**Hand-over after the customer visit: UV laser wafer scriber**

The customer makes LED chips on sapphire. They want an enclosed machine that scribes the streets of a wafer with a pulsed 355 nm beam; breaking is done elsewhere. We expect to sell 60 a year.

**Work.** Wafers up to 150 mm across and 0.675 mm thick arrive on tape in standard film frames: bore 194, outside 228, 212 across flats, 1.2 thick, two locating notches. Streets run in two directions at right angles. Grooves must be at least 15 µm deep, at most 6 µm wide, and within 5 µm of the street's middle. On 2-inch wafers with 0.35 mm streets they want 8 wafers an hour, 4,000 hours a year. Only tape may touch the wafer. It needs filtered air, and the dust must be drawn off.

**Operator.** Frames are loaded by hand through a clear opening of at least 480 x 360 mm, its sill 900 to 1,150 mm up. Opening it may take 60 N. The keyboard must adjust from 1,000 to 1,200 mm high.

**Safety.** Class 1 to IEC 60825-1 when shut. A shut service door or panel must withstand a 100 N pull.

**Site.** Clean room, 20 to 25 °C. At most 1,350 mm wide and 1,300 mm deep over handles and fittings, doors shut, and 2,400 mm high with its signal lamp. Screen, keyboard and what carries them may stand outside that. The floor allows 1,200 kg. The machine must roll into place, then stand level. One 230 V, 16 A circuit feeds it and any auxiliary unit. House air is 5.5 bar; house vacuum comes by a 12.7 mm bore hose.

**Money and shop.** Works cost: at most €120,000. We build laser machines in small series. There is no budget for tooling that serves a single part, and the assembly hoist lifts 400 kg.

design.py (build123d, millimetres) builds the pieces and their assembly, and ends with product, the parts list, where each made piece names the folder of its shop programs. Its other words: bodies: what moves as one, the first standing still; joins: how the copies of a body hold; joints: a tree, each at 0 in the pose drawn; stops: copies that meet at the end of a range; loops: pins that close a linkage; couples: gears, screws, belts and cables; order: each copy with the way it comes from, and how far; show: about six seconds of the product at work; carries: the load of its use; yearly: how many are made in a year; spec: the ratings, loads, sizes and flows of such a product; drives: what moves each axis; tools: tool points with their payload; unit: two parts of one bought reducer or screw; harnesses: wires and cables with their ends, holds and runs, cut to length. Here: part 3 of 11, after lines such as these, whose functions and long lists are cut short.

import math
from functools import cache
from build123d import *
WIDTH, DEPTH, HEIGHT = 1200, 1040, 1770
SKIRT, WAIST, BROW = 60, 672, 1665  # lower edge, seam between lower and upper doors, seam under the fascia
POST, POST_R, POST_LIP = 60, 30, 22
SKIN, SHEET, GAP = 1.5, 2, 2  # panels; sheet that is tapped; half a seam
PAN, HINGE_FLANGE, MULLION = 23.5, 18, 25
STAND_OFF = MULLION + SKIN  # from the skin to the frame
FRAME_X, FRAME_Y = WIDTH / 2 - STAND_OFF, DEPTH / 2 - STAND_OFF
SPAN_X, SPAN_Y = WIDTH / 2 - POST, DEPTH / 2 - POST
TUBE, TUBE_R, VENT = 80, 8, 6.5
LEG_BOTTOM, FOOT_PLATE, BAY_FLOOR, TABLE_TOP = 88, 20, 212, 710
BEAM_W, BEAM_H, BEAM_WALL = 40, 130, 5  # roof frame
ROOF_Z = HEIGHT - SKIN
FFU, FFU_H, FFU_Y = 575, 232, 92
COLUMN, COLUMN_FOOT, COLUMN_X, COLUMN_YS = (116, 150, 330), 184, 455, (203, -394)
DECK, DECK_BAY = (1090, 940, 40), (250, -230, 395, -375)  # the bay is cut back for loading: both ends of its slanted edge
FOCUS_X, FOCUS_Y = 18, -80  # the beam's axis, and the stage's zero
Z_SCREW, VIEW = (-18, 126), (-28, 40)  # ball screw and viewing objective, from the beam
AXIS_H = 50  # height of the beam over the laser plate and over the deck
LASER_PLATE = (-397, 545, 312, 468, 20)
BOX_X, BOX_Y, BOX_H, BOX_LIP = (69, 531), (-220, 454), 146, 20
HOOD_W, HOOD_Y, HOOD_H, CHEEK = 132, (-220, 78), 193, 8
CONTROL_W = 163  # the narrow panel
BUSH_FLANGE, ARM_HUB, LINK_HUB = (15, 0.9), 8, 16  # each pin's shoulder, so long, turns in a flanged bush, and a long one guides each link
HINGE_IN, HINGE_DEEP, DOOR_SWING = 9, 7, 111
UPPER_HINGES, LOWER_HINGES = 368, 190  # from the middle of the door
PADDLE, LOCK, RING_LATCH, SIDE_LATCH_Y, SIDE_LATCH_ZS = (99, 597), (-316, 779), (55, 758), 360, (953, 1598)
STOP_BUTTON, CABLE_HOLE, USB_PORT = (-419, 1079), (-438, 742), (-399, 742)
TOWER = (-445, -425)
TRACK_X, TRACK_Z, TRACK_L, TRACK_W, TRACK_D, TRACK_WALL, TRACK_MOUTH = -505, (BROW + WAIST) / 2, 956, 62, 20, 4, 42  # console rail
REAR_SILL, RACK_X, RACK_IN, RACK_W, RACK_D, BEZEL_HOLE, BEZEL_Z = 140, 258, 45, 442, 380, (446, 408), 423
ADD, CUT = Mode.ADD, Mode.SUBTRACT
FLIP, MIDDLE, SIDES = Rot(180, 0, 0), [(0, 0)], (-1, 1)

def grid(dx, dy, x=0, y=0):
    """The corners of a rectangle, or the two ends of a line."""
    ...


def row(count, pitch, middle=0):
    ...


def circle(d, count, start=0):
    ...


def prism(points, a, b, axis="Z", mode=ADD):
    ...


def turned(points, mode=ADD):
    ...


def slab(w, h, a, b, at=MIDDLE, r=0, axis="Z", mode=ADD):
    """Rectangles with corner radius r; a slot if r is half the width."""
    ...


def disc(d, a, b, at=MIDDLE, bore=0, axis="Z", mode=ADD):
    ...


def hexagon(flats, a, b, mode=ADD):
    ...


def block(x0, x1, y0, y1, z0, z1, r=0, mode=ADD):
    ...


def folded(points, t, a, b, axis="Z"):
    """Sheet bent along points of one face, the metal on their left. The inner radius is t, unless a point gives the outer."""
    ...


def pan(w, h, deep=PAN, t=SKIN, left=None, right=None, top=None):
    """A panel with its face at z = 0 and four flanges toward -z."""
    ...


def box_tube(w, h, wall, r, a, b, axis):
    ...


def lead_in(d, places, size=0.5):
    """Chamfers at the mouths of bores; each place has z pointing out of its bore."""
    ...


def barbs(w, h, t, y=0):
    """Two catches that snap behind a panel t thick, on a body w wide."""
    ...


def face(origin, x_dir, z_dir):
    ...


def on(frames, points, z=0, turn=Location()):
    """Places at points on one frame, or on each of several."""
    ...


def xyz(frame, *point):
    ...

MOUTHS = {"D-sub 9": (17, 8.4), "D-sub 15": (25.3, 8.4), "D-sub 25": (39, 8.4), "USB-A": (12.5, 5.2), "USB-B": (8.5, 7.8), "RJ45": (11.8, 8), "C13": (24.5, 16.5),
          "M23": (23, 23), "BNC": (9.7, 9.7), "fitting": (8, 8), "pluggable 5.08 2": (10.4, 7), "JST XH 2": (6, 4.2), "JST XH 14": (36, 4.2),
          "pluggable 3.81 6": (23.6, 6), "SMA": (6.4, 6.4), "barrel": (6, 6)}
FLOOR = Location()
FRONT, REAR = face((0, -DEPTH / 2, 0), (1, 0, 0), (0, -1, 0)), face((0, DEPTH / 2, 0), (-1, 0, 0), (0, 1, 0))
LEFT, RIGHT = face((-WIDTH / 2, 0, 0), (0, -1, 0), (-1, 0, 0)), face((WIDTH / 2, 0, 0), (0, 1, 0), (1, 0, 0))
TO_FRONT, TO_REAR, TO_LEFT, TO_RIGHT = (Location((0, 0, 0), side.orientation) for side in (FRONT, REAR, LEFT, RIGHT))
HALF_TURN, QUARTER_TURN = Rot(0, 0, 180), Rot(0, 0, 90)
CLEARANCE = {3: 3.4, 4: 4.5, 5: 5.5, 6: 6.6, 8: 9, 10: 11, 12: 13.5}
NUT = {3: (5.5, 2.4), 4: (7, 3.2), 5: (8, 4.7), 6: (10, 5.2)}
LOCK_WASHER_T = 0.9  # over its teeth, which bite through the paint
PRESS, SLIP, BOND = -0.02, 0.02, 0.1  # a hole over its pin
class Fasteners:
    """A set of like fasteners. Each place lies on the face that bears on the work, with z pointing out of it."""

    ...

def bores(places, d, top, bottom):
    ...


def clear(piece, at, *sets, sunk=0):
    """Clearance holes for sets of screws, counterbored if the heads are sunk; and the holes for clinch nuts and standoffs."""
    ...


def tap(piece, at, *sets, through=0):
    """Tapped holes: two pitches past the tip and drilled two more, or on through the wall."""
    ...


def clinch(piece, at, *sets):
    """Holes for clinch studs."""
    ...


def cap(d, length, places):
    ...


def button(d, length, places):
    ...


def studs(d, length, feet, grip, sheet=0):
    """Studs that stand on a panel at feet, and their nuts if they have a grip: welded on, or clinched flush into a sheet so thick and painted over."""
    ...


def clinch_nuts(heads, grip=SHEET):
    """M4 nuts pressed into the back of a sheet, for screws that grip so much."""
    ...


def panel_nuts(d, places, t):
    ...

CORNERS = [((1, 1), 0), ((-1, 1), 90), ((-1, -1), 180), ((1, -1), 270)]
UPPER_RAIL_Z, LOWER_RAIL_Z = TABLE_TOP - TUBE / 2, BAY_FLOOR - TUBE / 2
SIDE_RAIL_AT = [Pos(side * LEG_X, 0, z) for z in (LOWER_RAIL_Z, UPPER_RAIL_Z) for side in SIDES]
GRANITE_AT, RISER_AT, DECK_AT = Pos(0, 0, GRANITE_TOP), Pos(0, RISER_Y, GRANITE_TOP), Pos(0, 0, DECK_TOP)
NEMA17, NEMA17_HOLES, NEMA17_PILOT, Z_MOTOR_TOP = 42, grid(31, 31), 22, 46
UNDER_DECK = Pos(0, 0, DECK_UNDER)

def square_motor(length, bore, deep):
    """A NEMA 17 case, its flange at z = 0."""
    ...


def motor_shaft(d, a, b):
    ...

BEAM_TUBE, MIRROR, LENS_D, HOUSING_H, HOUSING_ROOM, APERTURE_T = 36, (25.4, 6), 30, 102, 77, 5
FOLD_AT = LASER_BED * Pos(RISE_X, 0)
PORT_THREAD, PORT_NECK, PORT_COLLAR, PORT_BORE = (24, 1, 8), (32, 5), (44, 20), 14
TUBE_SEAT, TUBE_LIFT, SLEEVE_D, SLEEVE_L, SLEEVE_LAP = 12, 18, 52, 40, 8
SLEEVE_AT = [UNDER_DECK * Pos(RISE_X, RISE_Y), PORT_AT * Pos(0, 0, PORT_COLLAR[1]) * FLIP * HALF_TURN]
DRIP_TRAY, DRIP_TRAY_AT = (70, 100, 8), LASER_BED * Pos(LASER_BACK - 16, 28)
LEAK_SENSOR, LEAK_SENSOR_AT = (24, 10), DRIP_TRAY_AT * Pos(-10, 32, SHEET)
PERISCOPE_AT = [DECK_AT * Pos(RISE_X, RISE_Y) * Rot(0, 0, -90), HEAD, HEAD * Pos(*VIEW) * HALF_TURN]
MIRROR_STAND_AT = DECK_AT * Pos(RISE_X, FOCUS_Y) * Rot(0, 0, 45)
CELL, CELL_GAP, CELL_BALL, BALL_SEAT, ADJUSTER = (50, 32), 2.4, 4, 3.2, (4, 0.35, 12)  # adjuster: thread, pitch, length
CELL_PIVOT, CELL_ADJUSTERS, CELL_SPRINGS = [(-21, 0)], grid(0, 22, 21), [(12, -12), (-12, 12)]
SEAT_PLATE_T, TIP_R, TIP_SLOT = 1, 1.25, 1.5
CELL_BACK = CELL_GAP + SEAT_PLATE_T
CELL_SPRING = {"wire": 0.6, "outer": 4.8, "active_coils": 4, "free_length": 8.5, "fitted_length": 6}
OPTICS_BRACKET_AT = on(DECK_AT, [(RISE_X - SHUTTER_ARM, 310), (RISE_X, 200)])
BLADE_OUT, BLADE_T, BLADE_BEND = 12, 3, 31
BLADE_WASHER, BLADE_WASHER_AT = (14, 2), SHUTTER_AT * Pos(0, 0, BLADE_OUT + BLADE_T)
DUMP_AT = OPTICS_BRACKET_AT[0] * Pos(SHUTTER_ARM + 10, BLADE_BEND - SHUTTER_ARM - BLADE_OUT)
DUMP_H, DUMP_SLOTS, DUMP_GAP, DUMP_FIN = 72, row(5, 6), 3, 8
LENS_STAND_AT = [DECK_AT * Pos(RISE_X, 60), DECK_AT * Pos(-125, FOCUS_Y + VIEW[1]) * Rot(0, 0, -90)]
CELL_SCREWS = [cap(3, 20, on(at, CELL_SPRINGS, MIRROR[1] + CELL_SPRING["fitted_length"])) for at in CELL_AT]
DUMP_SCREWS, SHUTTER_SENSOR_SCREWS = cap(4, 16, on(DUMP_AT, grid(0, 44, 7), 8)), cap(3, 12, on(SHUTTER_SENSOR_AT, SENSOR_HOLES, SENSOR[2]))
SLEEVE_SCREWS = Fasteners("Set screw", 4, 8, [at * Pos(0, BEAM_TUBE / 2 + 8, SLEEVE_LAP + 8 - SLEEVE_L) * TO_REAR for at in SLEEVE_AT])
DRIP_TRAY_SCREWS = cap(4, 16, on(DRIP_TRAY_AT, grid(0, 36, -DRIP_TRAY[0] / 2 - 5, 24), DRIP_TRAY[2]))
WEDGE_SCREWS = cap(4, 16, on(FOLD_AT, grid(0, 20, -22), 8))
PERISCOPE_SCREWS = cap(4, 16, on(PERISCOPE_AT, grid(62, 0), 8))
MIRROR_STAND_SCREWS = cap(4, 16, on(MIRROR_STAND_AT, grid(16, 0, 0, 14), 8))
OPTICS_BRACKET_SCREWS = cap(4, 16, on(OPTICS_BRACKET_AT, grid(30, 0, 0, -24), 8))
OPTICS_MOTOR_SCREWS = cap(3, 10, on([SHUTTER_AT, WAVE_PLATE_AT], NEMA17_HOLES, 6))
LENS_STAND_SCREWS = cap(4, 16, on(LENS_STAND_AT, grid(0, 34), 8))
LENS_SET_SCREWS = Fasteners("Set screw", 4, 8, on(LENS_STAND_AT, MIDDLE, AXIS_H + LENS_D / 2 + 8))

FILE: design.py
def make_beam_port():
    with BuildPart() as p:
        (d, pitch, length), (neck, neck_h), (collar, high) = PORT_THREAD, PORT_NECK, PORT_COLLAR
        disc(d, -length, 0)
        disc(neck, 0, neck_h)
        disc(collar, neck_h, high)
        ends = p.edges().filter_by(GeomType.CIRCLE).sort_by(Axis.Z)
        chamfer([ends[0], ends[-1]], pitch)
        disc(d, -2 * pitch, 0, bore=d - 2 * pitch, mode=CUT)
        disc(PORT_BORE, -length, high, mode=CUT)
    return p.part


def make_beam_tube():
    with BuildPart() as p:
        disc(BEAM_TUBE, 0, COLUMN[2] - LASER_PLATE[4] - HOUSING_H + TUBE_SEAT - TUBE_LIFT, bore=BEAM_TUBE - 4)
    return p.part


@cache
def make_beam_sleeve():
    with BuildPart() as p:
        disc(SLEEVE_D, SLEEVE_LAP - SLEEVE_L, SLEEVE_LAP)
        chamfer(p.edges().filter_by(GeomType.CIRCLE), 1)
        disc(BEAM_TUBE + 0.3, SLEEVE_LAP - SLEEVE_L, 0, mode=CUT)
        disc(PORT_COLLAR[0] + 1, 0, SLEEVE_LAP, mode=CUT)
        tap(p, SLEEVE_AT[0], SLEEVE_SCREWS, through=2)
    return p.part


def make_drip_tray():
    with BuildPart() as p:
        w, d, h = DRIP_TRAY
        block(-w / 2 - 12, w / 2, -d / 2, d / 2, 0, h, r=4)
        slab(w - 2 * SHEET, d - 2 * SHEET, SHEET, h, r=6.5, mode=CUT)
        clear(p, DRIP_TRAY_AT, DRIP_TRAY_SCREWS)
    return p.part


def make_leak_sensor():
    with BuildPart() as p:
        d, h = LEAK_SENSOR
        turned([(0, 0), (d / 2, 0), (d / 2, h, 2), (0, h)])
    return p.part


def make_mirror_wedge():
    with BuildPart() as p:
        z = AXIS_H - (MIRROR[1] + CELL_BACK) * math.sqrt(2)
        prism([(-28, 0), (27, 0), (27, z + 25), (25, z + 25), (-13, z - 13), (-13, 8, 5.5), (-28, 8)], -17, 17, "Y")
        tap(p, FOLD_AT, CELL_SCREWS[4])
        clear(p, FOLD_AT, WEDGE_SCREWS)
    return p.part


@cache
def make_periscope_block():
    with BuildPart() as p:  # turns the beam between the deck's hole and +x
        z = AXIS_H - CELL_BACK * math.sqrt(2)
        prism([(-37, 0), (37, 0), (37, 8), (21, 8, 5.5), (21, z + 19.5), (19.5, z + 19.5), (-18, z - 18), (-18, 8, 5.5), (-37, 8)], -CELL[1] / 2, CELL[1] / 2, "Y")
        disc(14, 0, AXIS_H + 15, mode=CUT)
        disc(13, -18, 21, [(0, AXIS_H)], axis="X", mode=CUT)
        tap(p, PERISCOPE_AT[0], CELL_SCREWS[0])
        clear(p, PERISCOPE_AT[0], PERISCOPE_SCREWS)
    return p.part


def make_mirror_stand():
    with BuildPart() as p:
        back, top = -MIRROR[1] - CELL_BACK, AXIS_H + CELL[1] / 2
        half = [(14, 0), (14, 16, 9), (CELL[0] / 2, 32, 3), (CELL[0] / 2, top, 3)]
        prism(half + [(-q[0], *q[1:]) for q in half[::-1]], back - 12, back, "Y")
        block(-14, 14, back, 20, 0, 8)
        tap(p, MIRROR_STAND_AT, CELL_SCREWS[3])
        clear(p, MIRROR_STAND_AT, MIRROR_STAND_SCREWS)
    return p.part


@cache
def make_seat_plate():
    with BuildPart() as p:
        (x0, y0), (x1, y1) = CELL_PIVOT[0], CELL_ADJUSTERS[1]
        slab(*CELL, -SEAT_PLATE_T, 0, r=3)
        slab(28, 16, -SEAT_PLATE_T, 0, r=8, mode=CUT)
        disc(CLEARANCE[3], -SEAT_PLATE_T, 0, CELL_SPRINGS, mode=CUT)
        disc(BALL_SEAT, -SEAT_PLATE_T, 0, CELL_PIVOT, mode=CUT)
        with BuildSketch(), Locations((x1, y1)):
            SlotOverall(4, TIP_SLOT, rotation=math.degrees(math.atan2(y1 - y0, x1 - x0)))  # points at the ball
        extrude(amount=-SEAT_PLATE_T, mode=CUT)
    return p.part


@cache
def make_mirror_cell():
    with BuildPart() as p:
        slab(*CELL, 0, MIRROR[1], r=3)
        disc(MIRROR[0] + BOND, 0, MIRROR[1], mode=CUT)
        disc(ADJUSTER[0], 0, MIRROR[1], CELL_ADJUSTERS, mode=CUT)
        disc(CLEARANCE[3], 0, MIRROR[1], CELL_SPRINGS, mode=CUT)
        disc(BALL_SEAT, 0, 2, CELL_PIVOT, mode=CUT)
    return p.part


@cache
def make_cell_ball():
    with BuildPart() as p:
        Sphere(CELL_BALL / 2)
    return p.part


@cache
def make_mirror_adjuster():
    with BuildPart() as p:
        d, _, length = ADJUSTER
        turned([(0, 1.5), (1.5, 1.5), (d / 2, 2), (d / 2, length), (0, length)])
        with Locations((0, 0, TIP_R)):
            Sphere(TIP_R)
        hexagon(2, length - 2.5, length, CUT)
    return p.part


@cache
def make_cell_spring():
    with BuildPart() as p:
        disc(CELL_SPRING["outer"], 0, CELL_SPRING["fitted_length"], bore=CELL_SPRING["outer"] - 2 * CELL_SPRING["wire"])
    return p.part


@cache
def make_mirror():
    with BuildPart() as p:  # coated at z = 0
        disc(MIRROR[0], 0, MIRROR[1])
    return p.part


@cache
def make_optics_bracket():
    with BuildPart() as p:  # NEMA 17
        prism([(0, 0), (0, AXIS_H + 22), (-6, AXIS_H + 22), (-6, 8), (-32, 8), (-32, 0)], -22, 22, "X")
        disc(NEMA17_PILOT + 0.1, -6, 0, [(0, AXIS_H)], axis="Y", mode=CUT)
        clear(p, OPTICS_BRACKET_AT, OPTICS_BRACKET_SCREWS, OPTICS_MOTOR_SCREWS)
    return p.part


def make_shutter_solenoid():
    return square_motor(26, 8, 21)


def make_shutter_shaft():
    with BuildPart() as p:
        motor_shaft(8, -20, 14.8)
        slab(4, 8, 12, 15, grid(10, 0), mode=CUT)  # driving flats
        disc(3, 5, 15, mode=CUT)
    return p.part


def make_shutter_blade():
    with BuildPart() as p:  # its bright tip throws the beam into the dump while a door is open
        folded([(-10, 0), (BLADE_BEND, 0), (BLADE_BEND + 17, 17)], BLADE_T, -10, 10, "Y")
        fillet(p.edges().filter_by(Axis.Z).group_by(Axis.X)[0], 6)
        disc(8.1, 0, BLADE_T, mode=CUT)
        slab(2, 8, 0, BLADE_T, grid(8.1, 0))
    return p.part


def make_blade_washer():
    with BuildPart() as p:  # clamps the blade on the shoulders of the flats, 0.2 clear of the shaft's end
        disc(BLADE_WASHER[0], 0, BLADE_WASHER[1], bore=CLEARANCE[3])
    return p.part


def make_beam_dump():
    with BuildPart() as p:  # takes 3 W in a deep black bore
        block(0, 28, -28, 28, 0, 8, r=3)
        block(0, 28, -16, 16, 8, DUMP_H)
        block(14, 28, -28, 28, 0, 2 * SHEET, mode=CUT)  # clears the wall's flange
        slab(28, DUMP_GAP, DUMP_H - DUMP_FIN, DUMP_H, [(14, y) for y in DUMP_SLOTS], mode=CUT)
        disc(13, 0, 20, [(0, AXIS_H)], axis="X", mode=CUT)
        clear(p, DUMP_AT, DUMP_SCREWS)
        tap(p, DUMP_AT, SHUTTER_SENSOR_SCREWS)
    return p.part


def make_wave_plate_motor():
    return square_motor(34, 14, 34)


def make_wave_plate_cell():
    with BuildPart() as p:
        motor_shaft(14, -34, 8)
        disc(20, 8, 16)
        disc(9, -34, 16, mode=CUT)
        disc(12.8, 13, 16, mode=CUT)
    return p.part


def make_wave_plate():
    with BuildPart() as p:  # turns the polarisation along the cut, while the laser's controller sets the power
        disc(12.7, 0, 2)
    return p.part


@cache
def make_lens_stand():
    with BuildPart() as p:
        slab(42, 46, 0, 8)
        slab(42, 20, 8, AXIS_H + LENS_D / 2 + 8)
        disc(LENS_D, -10, 10, [(0, AXIS_H)], axis="Y", mode=CUT)
        lead_in(LENS_D, [Pos(0, -10, AXIS_H) * TO_FRONT])
        clear(p, LENS_STAND_AT, LENS_STAND_SCREWS)
        tap(p, LENS_STAND_AT, LENS_SET_SCREWS, through=2)
    return p.part


def make_beam_expander():
    with BuildPart() as p:
        turned([(0, -43), (5, -43), (5, -45), (LENS_D / 2 - SLIP, -45), (LENS_D / 2 - SLIP, 10), (18, 10), (18, 50), (10, 50), (10, 47), (0, 47)])
    return p.part


def make_tube_lens():
    with BuildPart() as p:
        turned([(0, -88), (8, -88), (8, -91), (LENS_D / 2 - SLIP, -91), (LENS_D / 2 - SLIP, 10), (21, 10), (21, 36), (17, 36), (17, 52), (12.7, 52), (12.7, 56), (0, 56)])
    return p.part


def make_camera():
    with BuildPart() as p:
        slab(50, 54, 0, 56, r=4)
        disc(25.4, 0, 6, mode=CUT)
        disc(12, -33, -25, grid(24, 24, 0, 28), bore=7, axis="X")
    return p.part


# ================================================================ covers and boards on the deck
BOX_W, BOX_L = BOX_X[1] - BOX_X[0], BOX_Y[1] - BOX_Y[0]
BOX = DECK_AT * Pos(sum(BOX_X) / 2, sum(BOX_Y) / 2)
INNER_WALL_AT, OUTER_WALL_AT = BOX * Pos(-BOX_W / 2, 0, BOX_H / 2) * TO_LEFT, BOX * Pos(BOX_W / 2, 0, BOX_H / 2) * TO_RIGHT
BOX_END_AT = [BOX * turn * Pos(0, BOX_L / 2) * TO_REAR for turn in (FLOOR, HALF_TURN)]
BOX_LID_AT, BOX_SILL = BOX * Pos(0, 0, BOX_H + SHEET), 16
LID_PORT, PORT_CAP = BOX_LID_AT * Pos(26 - BOX_W / 2, -90), (44, 18, 26, 8)  # a beam target is let down here; its cap: head, height, spigot, length
CABLE_COVER_AT = INNER_WALL_AT * Pos(75 - BOX_L / 2, 4)
CHEEK_AT = on(DECK_AT, grid(HOOD_W - CHEEK, 0))
HOOD_BACK, GROMMET_HOLE = HOOD_Y[1] + SHEET + 0.5, 18
DECK_GROMMET_AT = [DECK_AT * Pos(BOX_X[0], 290, 19) * TO_LEFT, DECK_AT * Pos(0, HOOD_BACK, 128) * TO_REAR]
BOARD_FACE, BOARDS_X, STANDOFF_L = DECK_AT * Pos(0, 261) * TO_REAR, 298, 18
IO_BOARD, INTERLOCK_BOARD, DETECTOR_BOARD, BOARD_T, BOARD_GAP = (170, 120), (140, 82), (70, 76), 1.6, 15
IO_BOARD_AT, DETECTOR_BOARD_AT = BOARD_FACE * Pos(BOARDS_X, 70, STANDOFF_L - SHEET), DECK_AT * Pos(-85, 264, BOARD_GAP) * HALF_TURN
INTERLOCK_BOARD_AT = IO_BOARD_AT * Pos(0, -16, BOARD_T + BOARD_GAP)
# The nets of the boards' connectors, from pin 1.
GUARD_LOOPS, VALVES = ("guard A in", "guard A out", "guard B in", "guard B out"), ("chuck valve", "purge valve", "extraction valve")
OUTPUTS, INPUTS = (*VALVES, "red", "amber", "green", "chamber lamp", "lens light"), ("doors shut", "power on", "vacuum on")
HOST_LINK, RACK_LINK = (*(f"{net} TTL" for net in OUTPUTS + INPUTS), "level", "0V"), ("+24V", "0V", *GUARD_LOOPS, *INPUTS[1:], *VALVES)
GUARD_LINK, TOWER_LINK, DETECTOR_LINK = ("+24V fused", "0V", *GUARD_LOOPS, INPUTS[0]), ("+24V fused", *OUTPUTS[3:6]), ("+12V", "0V", "level")

LAMP_LINK, LIGHT_LINK, PHOTODIODE = ("+24V fused", OUTPUTS[6]), ("+24V fused", OUTPUTS[7]), ("photodiode", "0V")
DOOR_CHAINS = [[f"guard {channel} in", *(f"door {channel}{n}" for n in range(1, 7)), f"guard {channel} out"] for channel in "AB"]  # seven switches in series in each of the safety relay's two loops
DOOR_LOOPS = [[net for chain in DOOR_CHAINS for net in chain[k:k + 2]] for k in range(7)]
DECK_STRIP_AT = on(DECK_AT, [(-187, 375), (-508, 375)])
REAR_STOP_DROP = 68
REAR_STOP_AT = UNDER_DECK * Pos(332, 375, -REAR_STOP_DROP) * TO_REAR

BOX_WALL_SCREWS = button(4, 10, on(BOX, [(x, y) for x in row(2, BOX_W - 24) for y in row(2, 560)], SHEET))
BOX_SILL_SCREWS = cap(4, 25, [at * Pos(x, BOX_SILL, -BOX_SILL / 2) * Rot(-90, 0, 0) for at in BOX_END_AT for x in row(2, 260)])
BOX_END_SCREWS = Fasteners("Thumb screw", 4, 8, on(BOX_END_AT, grid(BOX_W - 24, 66, 0, 87) + [(-20, BOX_SILL / 2), (194, BOX_SILL / 2)], SHEET))
BOX_LID_SCREWS = Fasteners("Thumb screw", 4, 8, on(BOX_END_AT, grid(165, 0, -17, BOX_H - 9), 2 * SHEET))
CABLE_COVER_SCREWS = button(4, 6, on(CABLE_COVER_AT, grid(0, 100, 62), SHEET))
INNER_WALL_NUTS, OUTER_WALL_NUTS = (clinch_nuts([at for at in BOX_END_SCREWS.places + CABLE_COVER_SCREWS.places if abs(at.position.X - x) < BOX_LIP]) for x in BOX_X)
BOX_END_NUTS = [clinch_nuts(BOX_LID_SCREWS.places[k:k + 2]) for k in (0, 2)]
CHEEK_SCREWS = cap(4, 50, on(CHEEK_AT, [(0, -190), (0, -10)], -DECK[2], FLIP))
HOOD_SCREWS = Fasteners("Thumb screw", 4, 8, on(DECK_AT * Pos(0, HOOD_Y[0]) * TO_FRONT, grid(HOOD_W - CHEEK, 120, 0, 102), SHEET))
STACK_HOLES, DETECTOR_HOLES = grid(INTERLOCK_BOARD[0] - 10, INTERLOCK_BOARD[1] - 10), grid(DETECTOR_BOARD[0] - 10, 0)
BOARD_STANDOFFS = Fasteners("Standoff", 3, STANDOFF_L, on(INTERLOCK_BOARD_AT, STACK_HOLES, -BOARD_T - BOARD_GAP))
STACK_SPACERS, DETECTOR_SPACERS = (Fasteners("Spacer", 3, BOARD_GAP, on(at, holes)) for at, holes in ((INTERLOCK_BOARD_AT, STACK_HOLES), (DETECTOR_BOARD_AT, DETECTOR_HOLES)))
BOARD_SCREWS = button(3, 6, on(INTERLOCK_BOARD_AT, STACK_HOLES, BOARD_T) + on(DETECTOR_BOARD_AT, DETECTOR_HOLES, BOARD_T))
BOARD_STAND_SCREWS = button(4, 10, [BOARD_FACE * Pos(x, SHEET, -16) * Rot(-90, 0, 0) for x in row(2, 130, BOARDS_X)])
DECK_STRIP_SCREWS = cap(4, 12, on(DECK_STRIP_AT, grid(0, 110), 4))
STOP_BRACKET_SCREWS = button(4, 10, [REAR_STOP_AT * Pos(x, REAR_STOP_DROP - SHEET, -22) * Rot(90, 0, 0) for x in row(2, 50)])


def box_wall(at, inner):
    with BuildPart() as p:
        pan(BOX_L, BOX_H, BOX_LIP, SHEET, top=6 + SHEET)
        clear(p, at, BOX_WALL_SCREWS, INNER_WALL_NUTS if inner else OUTER_WALL_NUTS)
        if inner:
            disc(20, -SHEET, 0, [(sum(BOX_Y) / 2 - FOCUS_Y, AXIS_H - BOX_H / 2), (60 - BOX_L / 2, 30)], mode=CUT)  # beam and cables
            bores([at.inverse() * DECK_GROMMET_AT[0]], GROMMET_HOLE, 0, -SHEET)
    return p.part


def make_optics_box_inner_wall():
    return box_wall(INNER_WALL_AT, True)


def make_optics_box_outer_wall():
    return box_wall(OUTER_WALL_AT, False)


@cache
def make_optics_box_sill():
    with BuildPart() as p:
        slab(BOX_W - 2 * BOX_LIP - 2, BOX_SILL, -BOX_SILL, 0, [(0, BOX_SILL / 2)])
        clear(p, BOX_END_AT, BOX_SILL_SCREWS)
        tap(p, BOX_END_AT, BOX_END_SCREWS)
    return p.part


@cache
def make_optics_box_end():
    with BuildPart() as p:
        block(-BOX_W / 2, BOX_W / 2, 0, BOX_H - SHEET, 0, SHEET, r=1)
        clear(p, BOX_END_AT, BOX_END_SCREWS, BOX_END_NUTS[0])
    return p.part


def make_optics_box_lid():
    with BuildPart() as p:
        y = BOX_L / 2 + 2 * SHEET
        folded([(y, -18), (y, 0), (-y, 0), (-y, -18)], SHEET, -BOX_W / 2, BOX_W / 2, "X")
        bores([BOX_LID_AT.inverse() * LID_PORT], PORT_CAP[2] + 0.3, 0, -SHEET)
        clear(p, BOX_LID_AT, BOX_LID_SCREWS)
    return p.part


def make_port_cap():
    with BuildPart() as p:
        head, high, spigot, length = PORT_CAP
        disc(head, 0, high)
        disc(spigot, -length, 0)
        ends = p.edges().filter_by(GeomType.CIRCLE).sort_by(Axis.Z)
        chamfer([ends[0], ends[-1]], 1)
    return p.part


def make_cable_cover():
    with BuildPart() as p:  # a light trap over the cable hole
        folded([(72, SHEET), (52, SHEET), (52, 26), (-70, 26), (-70, 0)], SHEET, -68, 68, "Y")
        clear(p, CABLE_COVER_AT, CABLE_COVER_SCREWS)
    return p.part


def hood_cheek(at, d, y):
    with BuildPart() as p:
        y0, y1 = HOOD_Y
        prism([(y0, 0), (y1, 0), (y1, HOOD_H, 3), (y0, HOOD_H, 3)], -CHEEK / 2, CHEEK / 2, "X")
        disc(d, -CHEEK / 2, CHEEK / 2, [(y, AXIS_H)], axis="X", mode=CUT)
        tap(p, at, CHEEK_SCREWS, HOOD_SCREWS)
    return p.part


def make_camera_cheek():
    return hood_cheek(CHEEK_AT[0], LENS_D + 2, FOCUS_Y + VIEW[1])


def make_beam_cheek():
    return hood_cheek(CHEEK_AT[1], 20, FOCUS_Y)


def make_head_hood():
    with BuildPart() as p:
        y0, y1, top = HOOD_Y[0] - SHEET, HOOD_BACK, HOOD_H + SHEET
        folded([(y1, Z_MOTOR_TOP), (y1, top), (y0, top), (y0, 1)], SHEET, -HOOD_W / 2, HOOD_W / 2, "X")
        bores([DECK_AT.inverse() * DECK_GROMMET_AT[1]], GROMMET_HOLE, 0, -SHEET)
        clear(p, DECK_AT, HOOD_SCREWS)
    return p.part


def make_board_stand():
    with BuildPart() as p:
        folded([(120, 0), (0, 0), (0, -26)], SHEET, *row(2, IO_BOARD[0], BOARDS_X), "X")
        clear(p, BOARD_FACE, BOARD_STAND_SCREWS, BOARD_STANDOFFS)
    return p.part


def bare_board(size, at, screws):
    with BuildPart() as p:
        slab(*size, 0, BOARD_T, r=2)
        bores(screws.within(p.part, at), 3.2, 5, -25)
    return p.part


def make_io_board():
    return bare_board(IO_BOARD, IO_BOARD_AT, STACK_SPACERS)


def make_interlock_board():
    return bare_board(INTERLOCK_BOARD, INTERLOCK_BOARD_AT, BOARD_SCREWS)


def make_detector_board():
    return bare_board(DETECTOR_BOARD, DETECTOR_BOARD_AT, BOARD_SCREWS)


@cache
def make_deck_strip():
    with BuildPart() as p:
        slab(32, 160, 0, 8, r=2)
        clear(p, DECK_STRIP_AT, DECK_STRIP_SCREWS, sunk=4)
    return p.part


@cache
def make_stop_bracket():
    with BuildPart() as p:
        folded([(REAR_STOP_DROP, -36), (REAR_STOP_DROP, 0), (-36, 0)], SHEET, -36, 36, "X")
        disc(22.3, -SHEET, 0, mode=CUT)
        clear(p, REAR_STOP_AT, STOP_BRACKET_SCREWS)
    return p.part


# ================================================================ enclosure
POST_AT = [Pos(i * WIDTH / 2, j * DEPTH / 2, SKIRT) * Rot(0, 0, turn) for (i, j), turn in CORNERS]
POST_CAP_AT, ROOF_AT = on(POST_AT, MIDDLE, ROOF_Z - SKIRT), Pos(0, 0, ROOF_Z)
LONG_SIDES, SHORT_SIDES = [FRONT, REAR], [LEFT, RIGHT]
LONG_BEAM_AT, SHORT_BEAM_AT = (on(sides, [(0, ROOF_Z - BEAM_H / 2)], -STAND_OFF - BEAM_W / 2) for sides in (LONG_SIDES, SHORT_SIDES))
CROSS_BEAM_AT = on(ROOF_AT, grid(FFU + BEAM_W + 5, 0), -BEAM_W / 2)
FASCIA_H, UPPER_H, LOWER_H, REAR_H = HEIGHT - BROW - GAP, BROW - WAIST - 2 * GAP, WAIST - GAP - SKIRT, WAIST - GAP - REAR_SILL
UPPER_Z, LOWER_Z, REAR_Z = (BROW + WAIST) / 2, SKIRT + LOWER_H / 2, REAR_SILL + REAR_H / 2
LONG_FASCIA_AT, SHORT_FASCIA_AT = (on(sides, [(0, HEIGHT - FASCIA_H / 2)]) for sides in (LONG_SIDES, SHORT_SIDES))
UPPER_SIDE_AT, LOWER_SIDE_AT = on(SHORT_SIDES, [(0, UPPER_Z)]), on(SHORT_SIDES, [(0, LOWER_Z)])
STIFFENER, STIFFENER_AT = (860, 64, 12, 18), on(SHORT_SIDES, [(0, 1037)], -SKIN, FLIP)  # a top hat: length, crown, height, brim
SIDE_LATCH_AT = [side * Pos(way * SIDE_LATCH_Y, z) * Rot(0, 0, 90 - way * 90) for side in SHORT_SIDES for way in SIDES for z in SIDE_LATCH_ZS]
PAWL_X, CAM_T, CAM_SQUARE, SIDE_FIXINGS, PEG_L, PEG_PLAY = 48, 3, 8, 760, 20, 0.6
PAWL_AT = on(SIDE_LATCH_AT, [(PAWL_X, 0)], -STAND_OFF, FLIP)
CONTROL_X = GAP - SPAN_X + CONTROL_W / 2
CONTROL_PANEL_AT, MULLION_AT = FRONT * Pos(CONTROL_X, UPPER_Z), FRONT * Pos(TRACK_X, UPPER_Z, -STAND_OFF)
STOP_GUARD_AT = [FRONT * Pos(*STOP_BUTTON), REAR_STOP_AT]
USB_AT, GROMMET_AT = FRONT * Pos(*USB_PORT), FRONT * Pos(*CABLE_HOLE)
FFU_AT, TOWER_AT = ROOF_AT * Pos(0, FFU_Y), ROOF_AT * Pos(*TOWER, SHEET)
TOWER_D, TOWER_POLE, TOWER_BODY, TOWER_TIER = 50, 195, 100, 31

POST_SCREWS = button(5, 10, [at for sides, span, top in ((LONG_SIDES, SPAN_X, 1745), (SHORT_SIDES, SPAN_Y, 1690))
                             for at in on(sides, [(way * (span - 13), z) for way in SIDES for z in (100, 640, top)], SHEET - STAND_OFF)])
POST_CAP_SCREWS = button(4, 8, on(POST_CAP_AT, [(-52, -36)], SKIN))  # the fascias keep a cap from turning
FASCIA_SCREWS = button(5, 10, on(ROOF_AT, [(x, y) for x in row(3, 440) for y in row(2, 2 * FRAME_Y - 22)] + [(x, y) for x in row(2, 2 * FRAME_X - 22) for y in row(2, 640)], SKIN))
ROOF_SCREWS = button(5, 10, on(ROOF_AT, grid(500, 2 * FRAME_Y - 60) + grid(2 * FRAME_X - 60, 0) + grid(FFU + BEAM_W + 5, 400), SHEET))
FFU_HOLES, FFU_CLEARANCE = grid(FFU - 30, FFU - 30), 6.2  # the roof's holes are wide enough for the pitch of the unit's sheet case
FFU_SCREWS = button(5, 10, on(FFU_AT, FFU_HOLES, SHEET))
TOWER_SCREWS = button(4, 8, on(TOWER_AT, circle(40, 3, 90), 4))
TOWER_NUTS = clinch_nuts(TOWER_SCREWS.places, 4)
MULLION_SCREW, MULLION_BOLT = (cap(6, length, [at]) for length, at in zip((25, 65), on(MULLION_AT, grid(0, UPPER_H - 28), MULLION - 7)))  # into the leg, through the roof beam
MULLION_NUT = Fasteners("Nut", 6, 0, MULLION_BOLT.along(7 - MULLION - BEAM_W, FLIP))
SIDE_SPACERS = Fasteners("Spacer", 5, MULLION, on(SHORT_SIDES, [(x, z - 24) for x in row(2, SIDE_FIXINGS) for z in (LOWER_RAIL_Z, UPPER_RAIL_Z)], -SKIN))
SIDE_SCREWS = button(5, 10, SIDE_SPACERS.along(SKIN))
SIDE_PEGS = Fasteners("Spacer", 5, PEG_L, on(UPPER_SIDE_AT, grid(SIDE_FIXINGS, UPPER_H - 2 * SKIN - NUT[5][0] - PEG_PLAY, 0, PEG_PLAY / 2), PEG_L - STAND_OFF))  # the upper panels hang on these
PAWL_SCREWS = button(5, 10, on(PAWL_AT, MIDDLE, CAM_T))
FRONT_STOP_NUT, REAR_STOP_NUT = panel_nuts(22, STOP_GUARD_AT[0], SKIN), panel_nuts(22, REAR_STOP_AT, SHEET)
USB_SCREWS = button(3, 6, on(USB_AT, grid(30, 0)))


@cache
def make_corner_post():
    with BuildPart() as p:
        lip, end = SHEET - STAND_OFF, -POST - POST_LIP
        folded([(lip, end), (lip, -POST), (0, -POST), (0, 0, POST_R), (-POST, 0), (-POST, lip), (end, lip)], SHEET, 0, ROOF_Z - SKIRT)
        for axis in "XY":  # a tooling hole in each lip
            disc(3.5, -STAND_OFF, lip, [(-POST - 14, 885)], axis=axis, mode=CUT)
        clear(p, POST_AT, POST_SCREWS, HINGE_SCREWS, EARTH_SCREWS, *POST_NUTS)
    return p.part


@cache
def make_hinge_bar():
    with BuildPart() as p:  # gives the screws of an upper door their thread behind the post's lip
        w, length, t = HINGE_BAR
        slab(w, length, -t, 0)
        tap(p, HINGE_BAR_AT, HINGE_SCREWS, EARTH_SCREWS, through=2)
    return p.part


@cache
def make_post_cap():
    with BuildPart() as p:
        prism([(0, -POST, 4), (0, 0, POST_R), (-POST, 0, 4), (-POST, -POST, 2)], 0, SKIN)
        clear(p, POST_CAP_AT, POST_CAP_SCREWS)
    return p.part


def roof_beam(half, at, *screws):
    with BuildPart() as p:
        box_tube(BEAM_H, BEAM_W, BEAM_WALL, 0, -half, half, "X")
        z = BEAM_W / 2
        prism([(-half, z), (half, z), (half - BEAM_W, -z), (BEAM_W - half, -z)], -BEAM_H, BEAM_H, "Y", Mode.INTERSECT)  # mitres
        tap(p, at, POST_SCREWS, POST_CAP_SCREWS, FASCIA_SCREWS, ROOF_SCREWS, *screws, through=1)
    return p.part


def make_front_roof_beam():
    with BuildPart() as p:
        add(roof_beam(FRAME_X, LONG_BEAM_AT[0], PANEL_SWITCH_SCREWS, FRONT_CATCH_SCREWS, STAY_PINS, CORNER_KEEPER_SCREWS[1]))
        clear(p, LONG_BEAM_AT[0], MULLION_BOLT)
    return p.part


def make_rear_roof_beam():
    return roof_beam(FRAME_X, LONG_BEAM_AT[1], REAR_SWITCH_SCREWS, CORNER_KEEPER_SCREWS[0])


@cache
def make_short_roof_beam():
    with BuildPart() as p:
        add(roof_beam(FRAME_Y, SHORT_BEAM_AT, SIDE_CATCH_SCREWS, PANEL_SWITCH_SCREWS, POST_BOND_SCREWS))
        tap(p, SHORT_BEAM_AT, SIDE_PEGS, through=10)
    return p.part


@cache
def make_cross_beam():
    with BuildPart() as p:
        box_tube(BEAM_W, BEAM_W, BEAM_WALL, 0, BEAM_W - FRAME_Y, FRAME_Y - BEAM_W, "Y")
        tap(p, CROSS_BEAM_AT, ROOF_SCREWS, through=1)
    return p.part


def fascia(span, at):
    with BuildPart() as p:
        pan(2 * (span - GAP), FASCIA_H, top=STAND_OFF + BEAM_W / 2)
        clear(p, at, FASCIA_SCREWS)
    return p.part


@cache
def make_long_fascia():
    return fascia(SPAN_X, LONG_FASCIA_AT)


@cache
def make_side_fascia():
    return fascia(SPAN_Y, SHORT_FASCIA_AT)


def make_roof():
    with BuildPart() as p:
        slab(2 * FRAME_X - BEAM_W - 2, 2 * FRAME_Y - BEAM_W - 2, 0, SHEET)
        slab(2 * POST + 2, 2 * POST + 2, 0, SHEET, grid(WIDTH, DEPTH), r=2, mode=CUT)
        slab(110, 8, 0, SHEET, [(x, y) for x in row(3, 122) for y in row(20, 18, FFU_Y)], r=4, mode=CUT)  # air inlet
        disc(14, 0, SHEET, [TOWER], mode=CUT)
        bores(FFU_SCREWS.within(p.part, ROOF_AT), FFU_CLEARANCE, 0, -SHEET)
        clear(p, ROOF_AT, ROOF_SCREWS, TOWER_NUTS)
    return p.part


def make_fan_filter_unit():
    with BuildPart() as p:
        slab(FFU, FFU, -FFU_H, 0, r=3)
        slab(FFU - 40, FFU - 40, -FFU_H, 6 - FFU_H, mode=CUT)
        disc(340, -30, 0, bore=110, mode=CUT)
        disc(5, -12, 0, FFU_HOLES, mode=CUT)
    return p.part


@cache
def make_upper_side_panel():
    with BuildPart() as p:
        pan(2 * (SPAN_Y - GAP), UPPER_H, STAND_OFF - SHEET)
        slab(112.2, 30.2, -SKIN, 0, [(way * SIDE_LATCH_Y, z - UPPER_Z) for way in SIDES for z in SIDE_LATCH_ZS], r=2, mode=CUT)
        clinch(p, UPPER_SIDE_AT, MAGNET_STUDS)
    return p.part


@cache
def make_panel_stiffener():
    with BuildPart() as p:
        length, crown, high, brim = STIFFENER
        half = [(crown / 2 - SKIN, high - SKIN), (crown / 2 - SKIN, 0), (crown / 2 + brim, 0)]
        folded([(-y, z) for y, z in half[::-1]] + half, SKIN, -length / 2, length / 2, "X")
    return p.part


@cache
def make_side_latch():
    with BuildPart() as p:
        slab(120, 38, 0, 3, r=5)
        slab(112, 30, -20, 0, r=2)
        barbs(112, 14, SKIN)
        slab(100, 24, 2, 3, r=3, mode=CUT)
        slab(72, 22, 2, 3.5, [(13, 0)], r=2)
        disc(18, 2, 3.5, [(-37, 0)])
        cam_spindle(-20, STAND_OFF, PAWL_X)
    return p.part


def cam_spindle(top, depth, x=0):
    """A spindle with a square for the cam, and a tapped end."""
    disc(14, -depth, top, [(x, 0)])
    slab(CAM_SQUARE, CAM_SQUARE, -depth - 2.5, -depth, [(x, 0)], r=1)
    disc(5, -depth - 2.5, 9 - depth, [(x, 0)], mode=CUT)


@cache
def make_latch_cam():
    with BuildPart() as p:
        block(-10, 40, -10, 10, 0, CAM_T, r=6)
        slab(CAM_SQUARE + 0.2, CAM_SQUARE + 0.2, 0, CAM_T, r=1, mode=CUT)
    return p.part


@cache
def make_lower_side_panel():
    with BuildPart() as p:
        pan(2 * (SPAN_Y - GAP), LOWER_H)
        clear(p, LOWER_SIDE_AT, SIDE_SCREWS)
    return p.part


def make_mullion():
    with BuildPart() as p:  # takes the console's weight to the frame
        slab(MULLION, UPPER_H - 8, 0, MULLION)
        clear(p, MULLION_AT, MULLION_SCREW, MULLION_BOLT, sunk=7)
        tap(p, MULLION_AT, TRACK_SCREWS, through=MULLION)
        tap(p, MULLION_AT, TRACK_CAP_SCREWS)
    return p.part


def make_control_panel():
    with BuildPart() as p:
        stop, cable, usb = ([(x - CONTROL_X, z - UPPER_Z)] for x, z in (STOP_BUTTON, CABLE_HOLE, USB_PORT))
        pan(CONTROL_W, UPPER_H)
        disc(22.3, -SKIN, 0, stop, mode=CUT)  # 22 mm control device
        disc(36, -SKIN, 0, cable, mode=CUT)
        slab(15, 8, -SKIN, 0, usb, r=1, mode=CUT)
        clear(p, CONTROL_PANEL_AT, USB_SCREWS, TRACK_SCREWS, TRACK_CAP_SCREWS)
    return p.part


def make_cable_bushing():
    with BuildPart() as p:
        turned([(16, -8, 1), (17.4, -8), (18.4, -SKIN - 0.1), (17.95, -SKIN - 0.1), (17.95, 0), (21, 0), (21, 2, 1), (16, 2, 3.5)])
    return p.part


def make_usb_socket():
    with BuildPart() as p:
        slab(38, 12, -7, 0, r=6)
        slab(20, 12, -24, -7, r=2)
        slab(*MOUTHS["USB-A"], -9, 0, mode=CUT)
        disc(3, -7, 0, grid(30, 0), mode=CUT)
    return p.part


@cache
def make_stop_guard():
    with BuildPart() as p:
        turned([(11.15, 0), (42, 0, 3), (46, 34), (43, 34), (39, 2), (11.15, 2)])
        slab(20, 100, 0, 34, grid(98, 0), mode=CUT)
    return p.part


@cache
def make_stop_button():
    with BuildPart() as p:
        turned([(0, -34), (10, -34), (10, -14), (11, -14), (11, 0), (15, 0), (15, 10), (12, 10), (12, 17), (20, 17), (20, 27, 4), (0, 30)])
    return p.part


def make_tower_pole():
    with BuildPart() as p:
        turned([(7, 0), (26, 0), (26, 4), (8.5, 4), (8.5, TOWER_POLE), (7, TOWER_POLE)])
        clear(p, TOWER_AT, TOWER_SCREWS)
    return p.part


def make_tower_body():
    with BuildPart() as p:
        turned([(8.5, -26), (12, -26), (13, 0), (TOWER_D / 2, 0, 3), (TOWER_D / 2, TOWER_BODY), (0, TOWER_BODY), (0, 0), (8.5, 0)])
        disc(TOWER_D + 2, 20, 21, bore=TOWER_D - 1.5, mode=CUT)
        disc(5, -13.5, -11, [(0, -14)], bore=2.5, axis="Y")  # its set screw
    return p.part


def tower_lens():
    with BuildPart() as p:
        turned([(0, 0), (TOWER_D / 2, 0, 1), (TOWER_D / 2, TOWER_TIER, 2), (0, TOWER_TIER)])
        for z in (9, 20):
            disc(TOWER_D + 2, z, z + 2, bore=TOWER_D - 1.5, mode=CUT)
    return p.part


def make_green_lamp():
    return tower_lens()


def make_amber_lamp():
    return tower_lens()


def make_red_lamp():
    return tower_lens()


# ================================================================ hinged doors
DOOR_W, FRONT_DOOR_W = SPAN_X - 2 * GAP, 2 * SPAN_X - CONTROL_W - 4 * GAP
FRONT_DOOR_X = SPAN_X - GAP - FRONT_DOOR_W / 2
LOWER_DOOR_AT, REAR_DOOR_AT, FRONT_DOOR_AT = on(FRONT, grid(SPAN_X, 0, 0, LOWER_Z)), on(REAR, grid(SPAN_X, 0, 0, UPPER_Z)), FRONT * Pos(FRONT_DOOR_X, UPPER_Z)
DOORS = [("Left lower door", FRONT, -1, LOWER_Z, LOWER_HINGES), ("Right lower door", FRONT, 1, LOWER_Z, LOWER_HINGES),  # face, hinged side, middle, hinges
         ("Left rear door", REAR, -1, UPPER_Z, UPPER_HINGES), ("Right rear door", REAR, 1, UPPER_Z, UPPER_HINGES), ("Front door", FRONT, 1, UPPER_Z, UPPER_HINGES)]
HINGE_AT = [wall * Pos(side * (SPAN_X - HINGE_IN), z + way * spread, -HINGE_DEEP) * Rot(0, 0, 90 - side * 90) for _, wall, side, z, spread in DOORS for way in SIDES]
HINGE_SEAT, HINGE_SKIN = HINGE_DEEP + SHEET - STAND_OFF, HINGE_DEEP - SKIN  # the post's lip and the door's inside, from the pin
HINGE_TAIL, HINGE_BAR, HINGED_POSTS = (8, 30, 2.5), (16, 860, 5), (1, 2, 4)  # the tail stops the open door
HINGE_BAR_AT = [wall * Pos(side * (SPAN_X - POST_LIP + HINGE_BAR[0] / 2), z, -STAND_OFF) * Rot(0, 0, 90 - side * 90) for _, wall, side, z, _ in DOORS[2:]]
LIGHT_SEAL_AT = [wall * Pos(x, UPPER_Z, -14) for wall, x in ((REAR, -GAP), (FRONT, CONTROL_X + CONTROL_W / 2))]  # in the two seams that have no frame behind them
PADDLE_AT, RING_LATCH_AT, LOCK_AT = on(FRONT, grid(2 * PADDLE[0], 0, 0, PADDLE[1])), on(REAR, grid(2 * RING_LATCH[0], 0, 0, RING_LATCH[1])), FRONT * Pos(*LOCK)
PADDLE_PIVOT, PADDLE_LIFT, PADDLE_CUP, CAM_DEPTH = (4, -8), 25, (88, 44), STAND_OFF + SHEET + 0.1
CAM_AT = on([*RING_LATCH_AT, LOCK_AT], MIDDLE, -CAM_DEPTH, Rot(0, 0, -90) * FLIP)
REAR_KEEPER_AT, CAM_KEEPER_AT = REAR * Pos(0, TABLE_TOP, -STAND_OFF), FRONT * Pos(LOCK[0], TABLE_TOP, -STAND_OFF)
KEEPER_LIP = (12, 10)  # height and lean of the ramp on which a cam draws its door in
KEEPER_SET = 4  # slots let each keeper be set to its door
PADDLE_KEEPER_AT = on(FRONT, grid(2 * PADDLE[0], 0, 0, TABLE_TOP - TUBE), -STAND_OFF, HALF_TURN)
DOOR_BUMPER_AT = [*on(FRONT, grid(60, 0, 0, WAIST - 6), -STAND_OFF, FLIP), *on(REAR, grid(60, 0, 0, WAIST + 6), -STAND_OFF, FLIP), *on(FRONT, [(-350, WAIST + 6)], -STAND_OFF, FLIP)]
SWITCH_SPREAD, CATCH_SPREAD, SIDE_CATCH_SPREAD, CATCH_IN, CATCH_W, LINTEL_Z = 258, 106, 570, 12, 22, ROOF_Z - BEAM_H
LINTEL = Pos(0, FRAME_Y - CATCH_IN, LINTEL_Z) * FLIP
REAR_SWITCH_AT, CATCH_AT = on(LINTEL, grid(SWITCH_SPREAD, 0)), on(LINTEL, grid(CATCH_SPREAD, 0))
SIDE_CATCH_AT = on(ROOF_AT, grid(2 * (FRAME_X - CATCH_IN), SIDE_CATCH_SPREAD), -BEAM_H, FLIP * QUARTER_TURN)
FRONT_CATCH_X = -315  # holds the front door's free upper corner
FRONT_CATCH_AT = Pos(FRONT_CATCH_X, CATCH_IN - FRAME_Y, LINTEL_Z) * FLIP
STRIKE_AT = [at for walls, spread, x in ((REAR, CATCH_SPREAD, 0), (SHORT_SIDES, SIDE_CATCH_SPREAD, 0), (FRONT, 0, FRONT_CATCH_X)) for at in on(walls, grid(spread, 0, x, LINTEL_Z - 11), -SKIN, FLIP)]
REAR_MAGNET_AT = on(REAR, grid(SWITCH_SPREAD, 0, 0, LINTEL_Z - 6.5), -SKIN, FLIP)
GUARDED = on(FRONT, [(-SWITCH_SPREAD / 2, LINTEL_Z)]) + on(SHORT_SIDES, [(-395, LINTEL_Z)])  # the front door and the upper side panels have switches too
PANEL_SWITCH_AT, PANEL_MAGNET_AT = on(GUARDED, MIDDLE, -STAND_OFF - CATCH_IN, Rot(90, 0, 0)), on(GUARDED, [(0, -6.5)], -SKIN, FLIP)

# A cam lock near the free far corner of each door, in the order of DOORS: 100 N at the corner pulls it with up to 122 N
CORNER_LOCK_AT = on(FRONT, grid(110, 0, 0, BAY_FLOOR - TUBE - 48)) + on(REAR, grid(44, 0, 0, LINTEL_Z - 69)) + on(FRONT, [(-349, LINTEL_Z - 69)])
CORNER_CAM_AT = on(CORNER_LOCK_AT, MIDDLE, -CAM_DEPTH, QUARTER_TURN * FLIP)
SILL_KEEPER_AT = FRONT * Pos(0, BAY_FLOOR - TUBE, -STAND_OFF) * HALF_TURN  # under the lower rail
CORNER_KEEPER_AT = [wall * Pos(x, LINTEL_Z, -STAND_OFF) * HALF_TURN for wall, x in ((REAR, 0), (FRONT, -365))]  # under the roof beams

# Two slotted stays, at its top and its foot, stop the heavy front door before the hinges' tails meet: 50 N at its edge pulls each with 140 N
FRONT_SWING, STAY_DOOR_PIN, STAY_FRAME_PIN = 103, Vector(281, -500), Vector(190, -476)
STAY_ANGLE, STAY_RISE, STAY_SPACER = (30, 5, 280), 10, (18, 8.4, 10.5)  # the angle on the door: legs, wall, length; the spacer on the frame: outside, bore, height
STAY_LEVEL, FRONT_HINGE = STAY_RISE + BUSH_FLANGE[1], Vector(xyz(HINGE_AT[-1])[:2])
STAY_SHUT, STAY_OPEN = (STAY_FRAME_PIN - FRONT_HINGE - (STAY_DOOR_PIN - FRONT_HINGE).rotate(Axis.Z, turn) for turn in (0, FRONT_SWING))
STAY_SEATS = ((TABLE_TOP, 1), (LINTEL_Z, -1))  # on the front rail, under the roof beam
STAY_SPACER_AT = [face(STAY_FRAME_PIN + (0, 0, z), (way, 0, 0), (0, 0, way)) for z, way in STAY_SEATS]
STAY_ANGLE_AT = [face(STAY_DOOR_PIN + (0, 0, z + way * STAY_RISE), (way, 0, 0), (0, 0, way)) for z, way in STAY_SEATS]
STAY_AT = [face(STAY_DOOR_PIN + (0, 0, z + way * STAY_LEVEL), STAY_SHUT, (0, 0, way)) for z, way in STAY_SEATS]
STAY_BUSH_AT, STAY_SKIN = on(STAY_ANGLE_AT, MIDDLE, 0, FLIP), SKIN - DEPTH / 2 - STAY_DOOR_PIN.Y

HINGE_SCREWS = button(4, 10, on(HINGE_AT, grid(0, 96, -4), HINGE_SEAT + 3))
HINGE_STUDS = [studs(4, 10, on(HINGE_AT[2 * k:2 * k + 2], grid(0, 56, -30), HINGE_SKIN, FLIP), 2, SKIN) for k in range(len(DOORS))]  # heads under the paint
EARTH_AT, RING_T = [Pos(0, 0, -115) * at for at in on(HINGE_AT[1::2], [(-34, 0)], HINGE_SKIN, FLIP)], 0.8  # each door is bonded to its post
EARTH_STUDS = [studs(4, 10, [at], RING_T, SKIN) for at in EARTH_AT]
EARTH_WASHERS = Fasteners("Lock washer", 4, 0, [Pos(0, 0, -64) * at for at in on(HINGE_AT[1::2], [(-7, 0)], HINGE_SEAT)] + on(SIDE_RAIL_AT[0], [(20, 0)], TUBE / 2))  # the last bonds the frame
EARTH_SCREWS = button(4, 8, EARTH_WASHERS.along(LOCK_WASHER_T + RING_T))
BOND_WASHERS = Fasteners("Lock washer", 4, 0, [SIDE_RAIL_AT[3] * Pos(TUBE / 2, 40, 22) * TO_RIGHT, DECK_AT * Pos(DECK[0] / 2, 40, -DECK[2] / 2) * TO_RIGHT])  # frame to deck, past the isolators
BOND_SCREWS = button(4, 8, BOND_WASHERS.along(LOCK_WASHER_T + RING_T))
POST_BONDS = {"Right rear post": (RIGHT, 1, 735, 694), "Roof frame": (RIGHT, 1, 1622, 1648), "Left rear post": (LEFT, -1, 735, 694)}  # wall, end, height on the post and on the frame
POST_BOND_WASHERS = Fasteners("Lock washer", 4, 0, [at for wall, way, on_post, on_frame in POST_BONDS.values()
                                                    for at in (wall * Pos(way * (SPAN_Y - 13), on_post, SHEET - STAND_OFF), wall * Pos(way * 340, on_frame, -STAND_OFF))])
POST_BOND_SCREWS = button(4, 8, POST_BOND_WASHERS.along(LOCK_WASHER_T + RING_T))
CAM_SCREWS = [button(5, 10, on(at, MIDDLE, CAM_T)) for at in CAM_AT]
LATCH_NUTS = [panel_nuts(63, RING_LATCH_AT[0], SKIN), panel_nuts(63, RING_LATCH_AT[1], SKIN), panel_nuts(22, LOCK_AT, SKIN)]
CORNER_LOCK_NUTS, CORNER_CAM_SCREWS = [panel_nuts(22, at, SKIN) for at in CORNER_LOCK_AT], button(5, 10, on(CORNER_CAM_AT, MIDDLE, CAM_T))
SILL_KEEPER_SCREWS, *CORNER_KEEPER_SCREWS = (button(4, 8, on(at, grid(pitch, 0, 0, SHEET), -17, Rot(-90, 0, 0)))
                                             for at, pitch in zip((SILL_KEEPER_AT, *CORNER_KEEPER_AT), (80, 30, 30)))
REAR_KEEPER_SCREWS, CAM_KEEPER_SCREWS, *PADDLE_KEEPER_SCREWS = (button(4, 8, on(at, grid(pitch, 0, 0, SHEET), -17, Rot(-90, 0, 0)))
                                                                for at, pitch in zip((REAR_KEEPER_AT, CAM_KEEPER_AT, *PADDLE_KEEPER_AT), (80, 30, 30, 30)))
SWITCH_HOLES = grid(26, 0)
REAR_SWITCH_SCREWS, SIDE_CATCH_SCREWS, PANEL_SWITCH_SCREWS, FRONT_CATCH_SCREWS = (
    cap(3, 16, on(at, SWITCH_HOLES, 9)) for at in (REAR_SWITCH_AT + CATCH_AT, SIDE_CATCH_AT, PANEL_SWITCH_AT, FRONT_CATCH_AT))


def door_pan(w, h, side, spread):
    """A door whose flange is lower on the hinged side, and notched there for the hinges."""
    pan(w, h, **{"right" if side > 0 else "left": HINGE_FLANGE})
    slab(8, 112, -PAN, -2 * SKIN - 0.5, grid(0, 2 * spread, side * w / 2), mode=CUT)


def lower_door(side):
    with BuildPart() as p:
        door_pan(DOOR_W, LOWER_H, side, LOWER_HINGES)
        slab(PADDLE_CUP[0] + 0.2, PADDLE_CUP[1] + 0.2, -SKIN, 0, [(side * (PADDLE[0] - SPAN_X / 2), PADDLE[1] - LOWER_Z - 6)], r=3, mode=CUT)
        panel_holes(LOWER_DOOR_AT[side > 0], CORNER_LOCK_NUTS[side > 0])
        clinch(p, LOWER_DOOR_AT[side > 0], HINGE_STUDS[side > 0], EARTH_STUDS[side > 0])
    return p.part


def make_left_lower_door():
    return lower_door(-1)


def make_right_lower_door():
    return lower_door(1)

def rear_door(side):
    with BuildPart() as p:
        door_pan(DOOR_W, UPPER_H, side, UPPER_HINGES)
        disc(63.3, -SKIN, 0, [(side * (RING_LATCH[0] - SPAN_X / 2), RING_LATCH[1] - UPPER_Z)], mode=CUT)
        panel_holes(REAR_DOOR_AT[side > 0], CORNER_LOCK_NUTS[2 + (side > 0)])
        clinch(p, REAR_DOOR_AT[side > 0], HINGE_STUDS[2 + (side > 0)], EARTH_STUDS[2 + (side > 0)], MAGNET_STUDS)
    return p.part


def make_left_rear_door():
    return rear_door(-1)
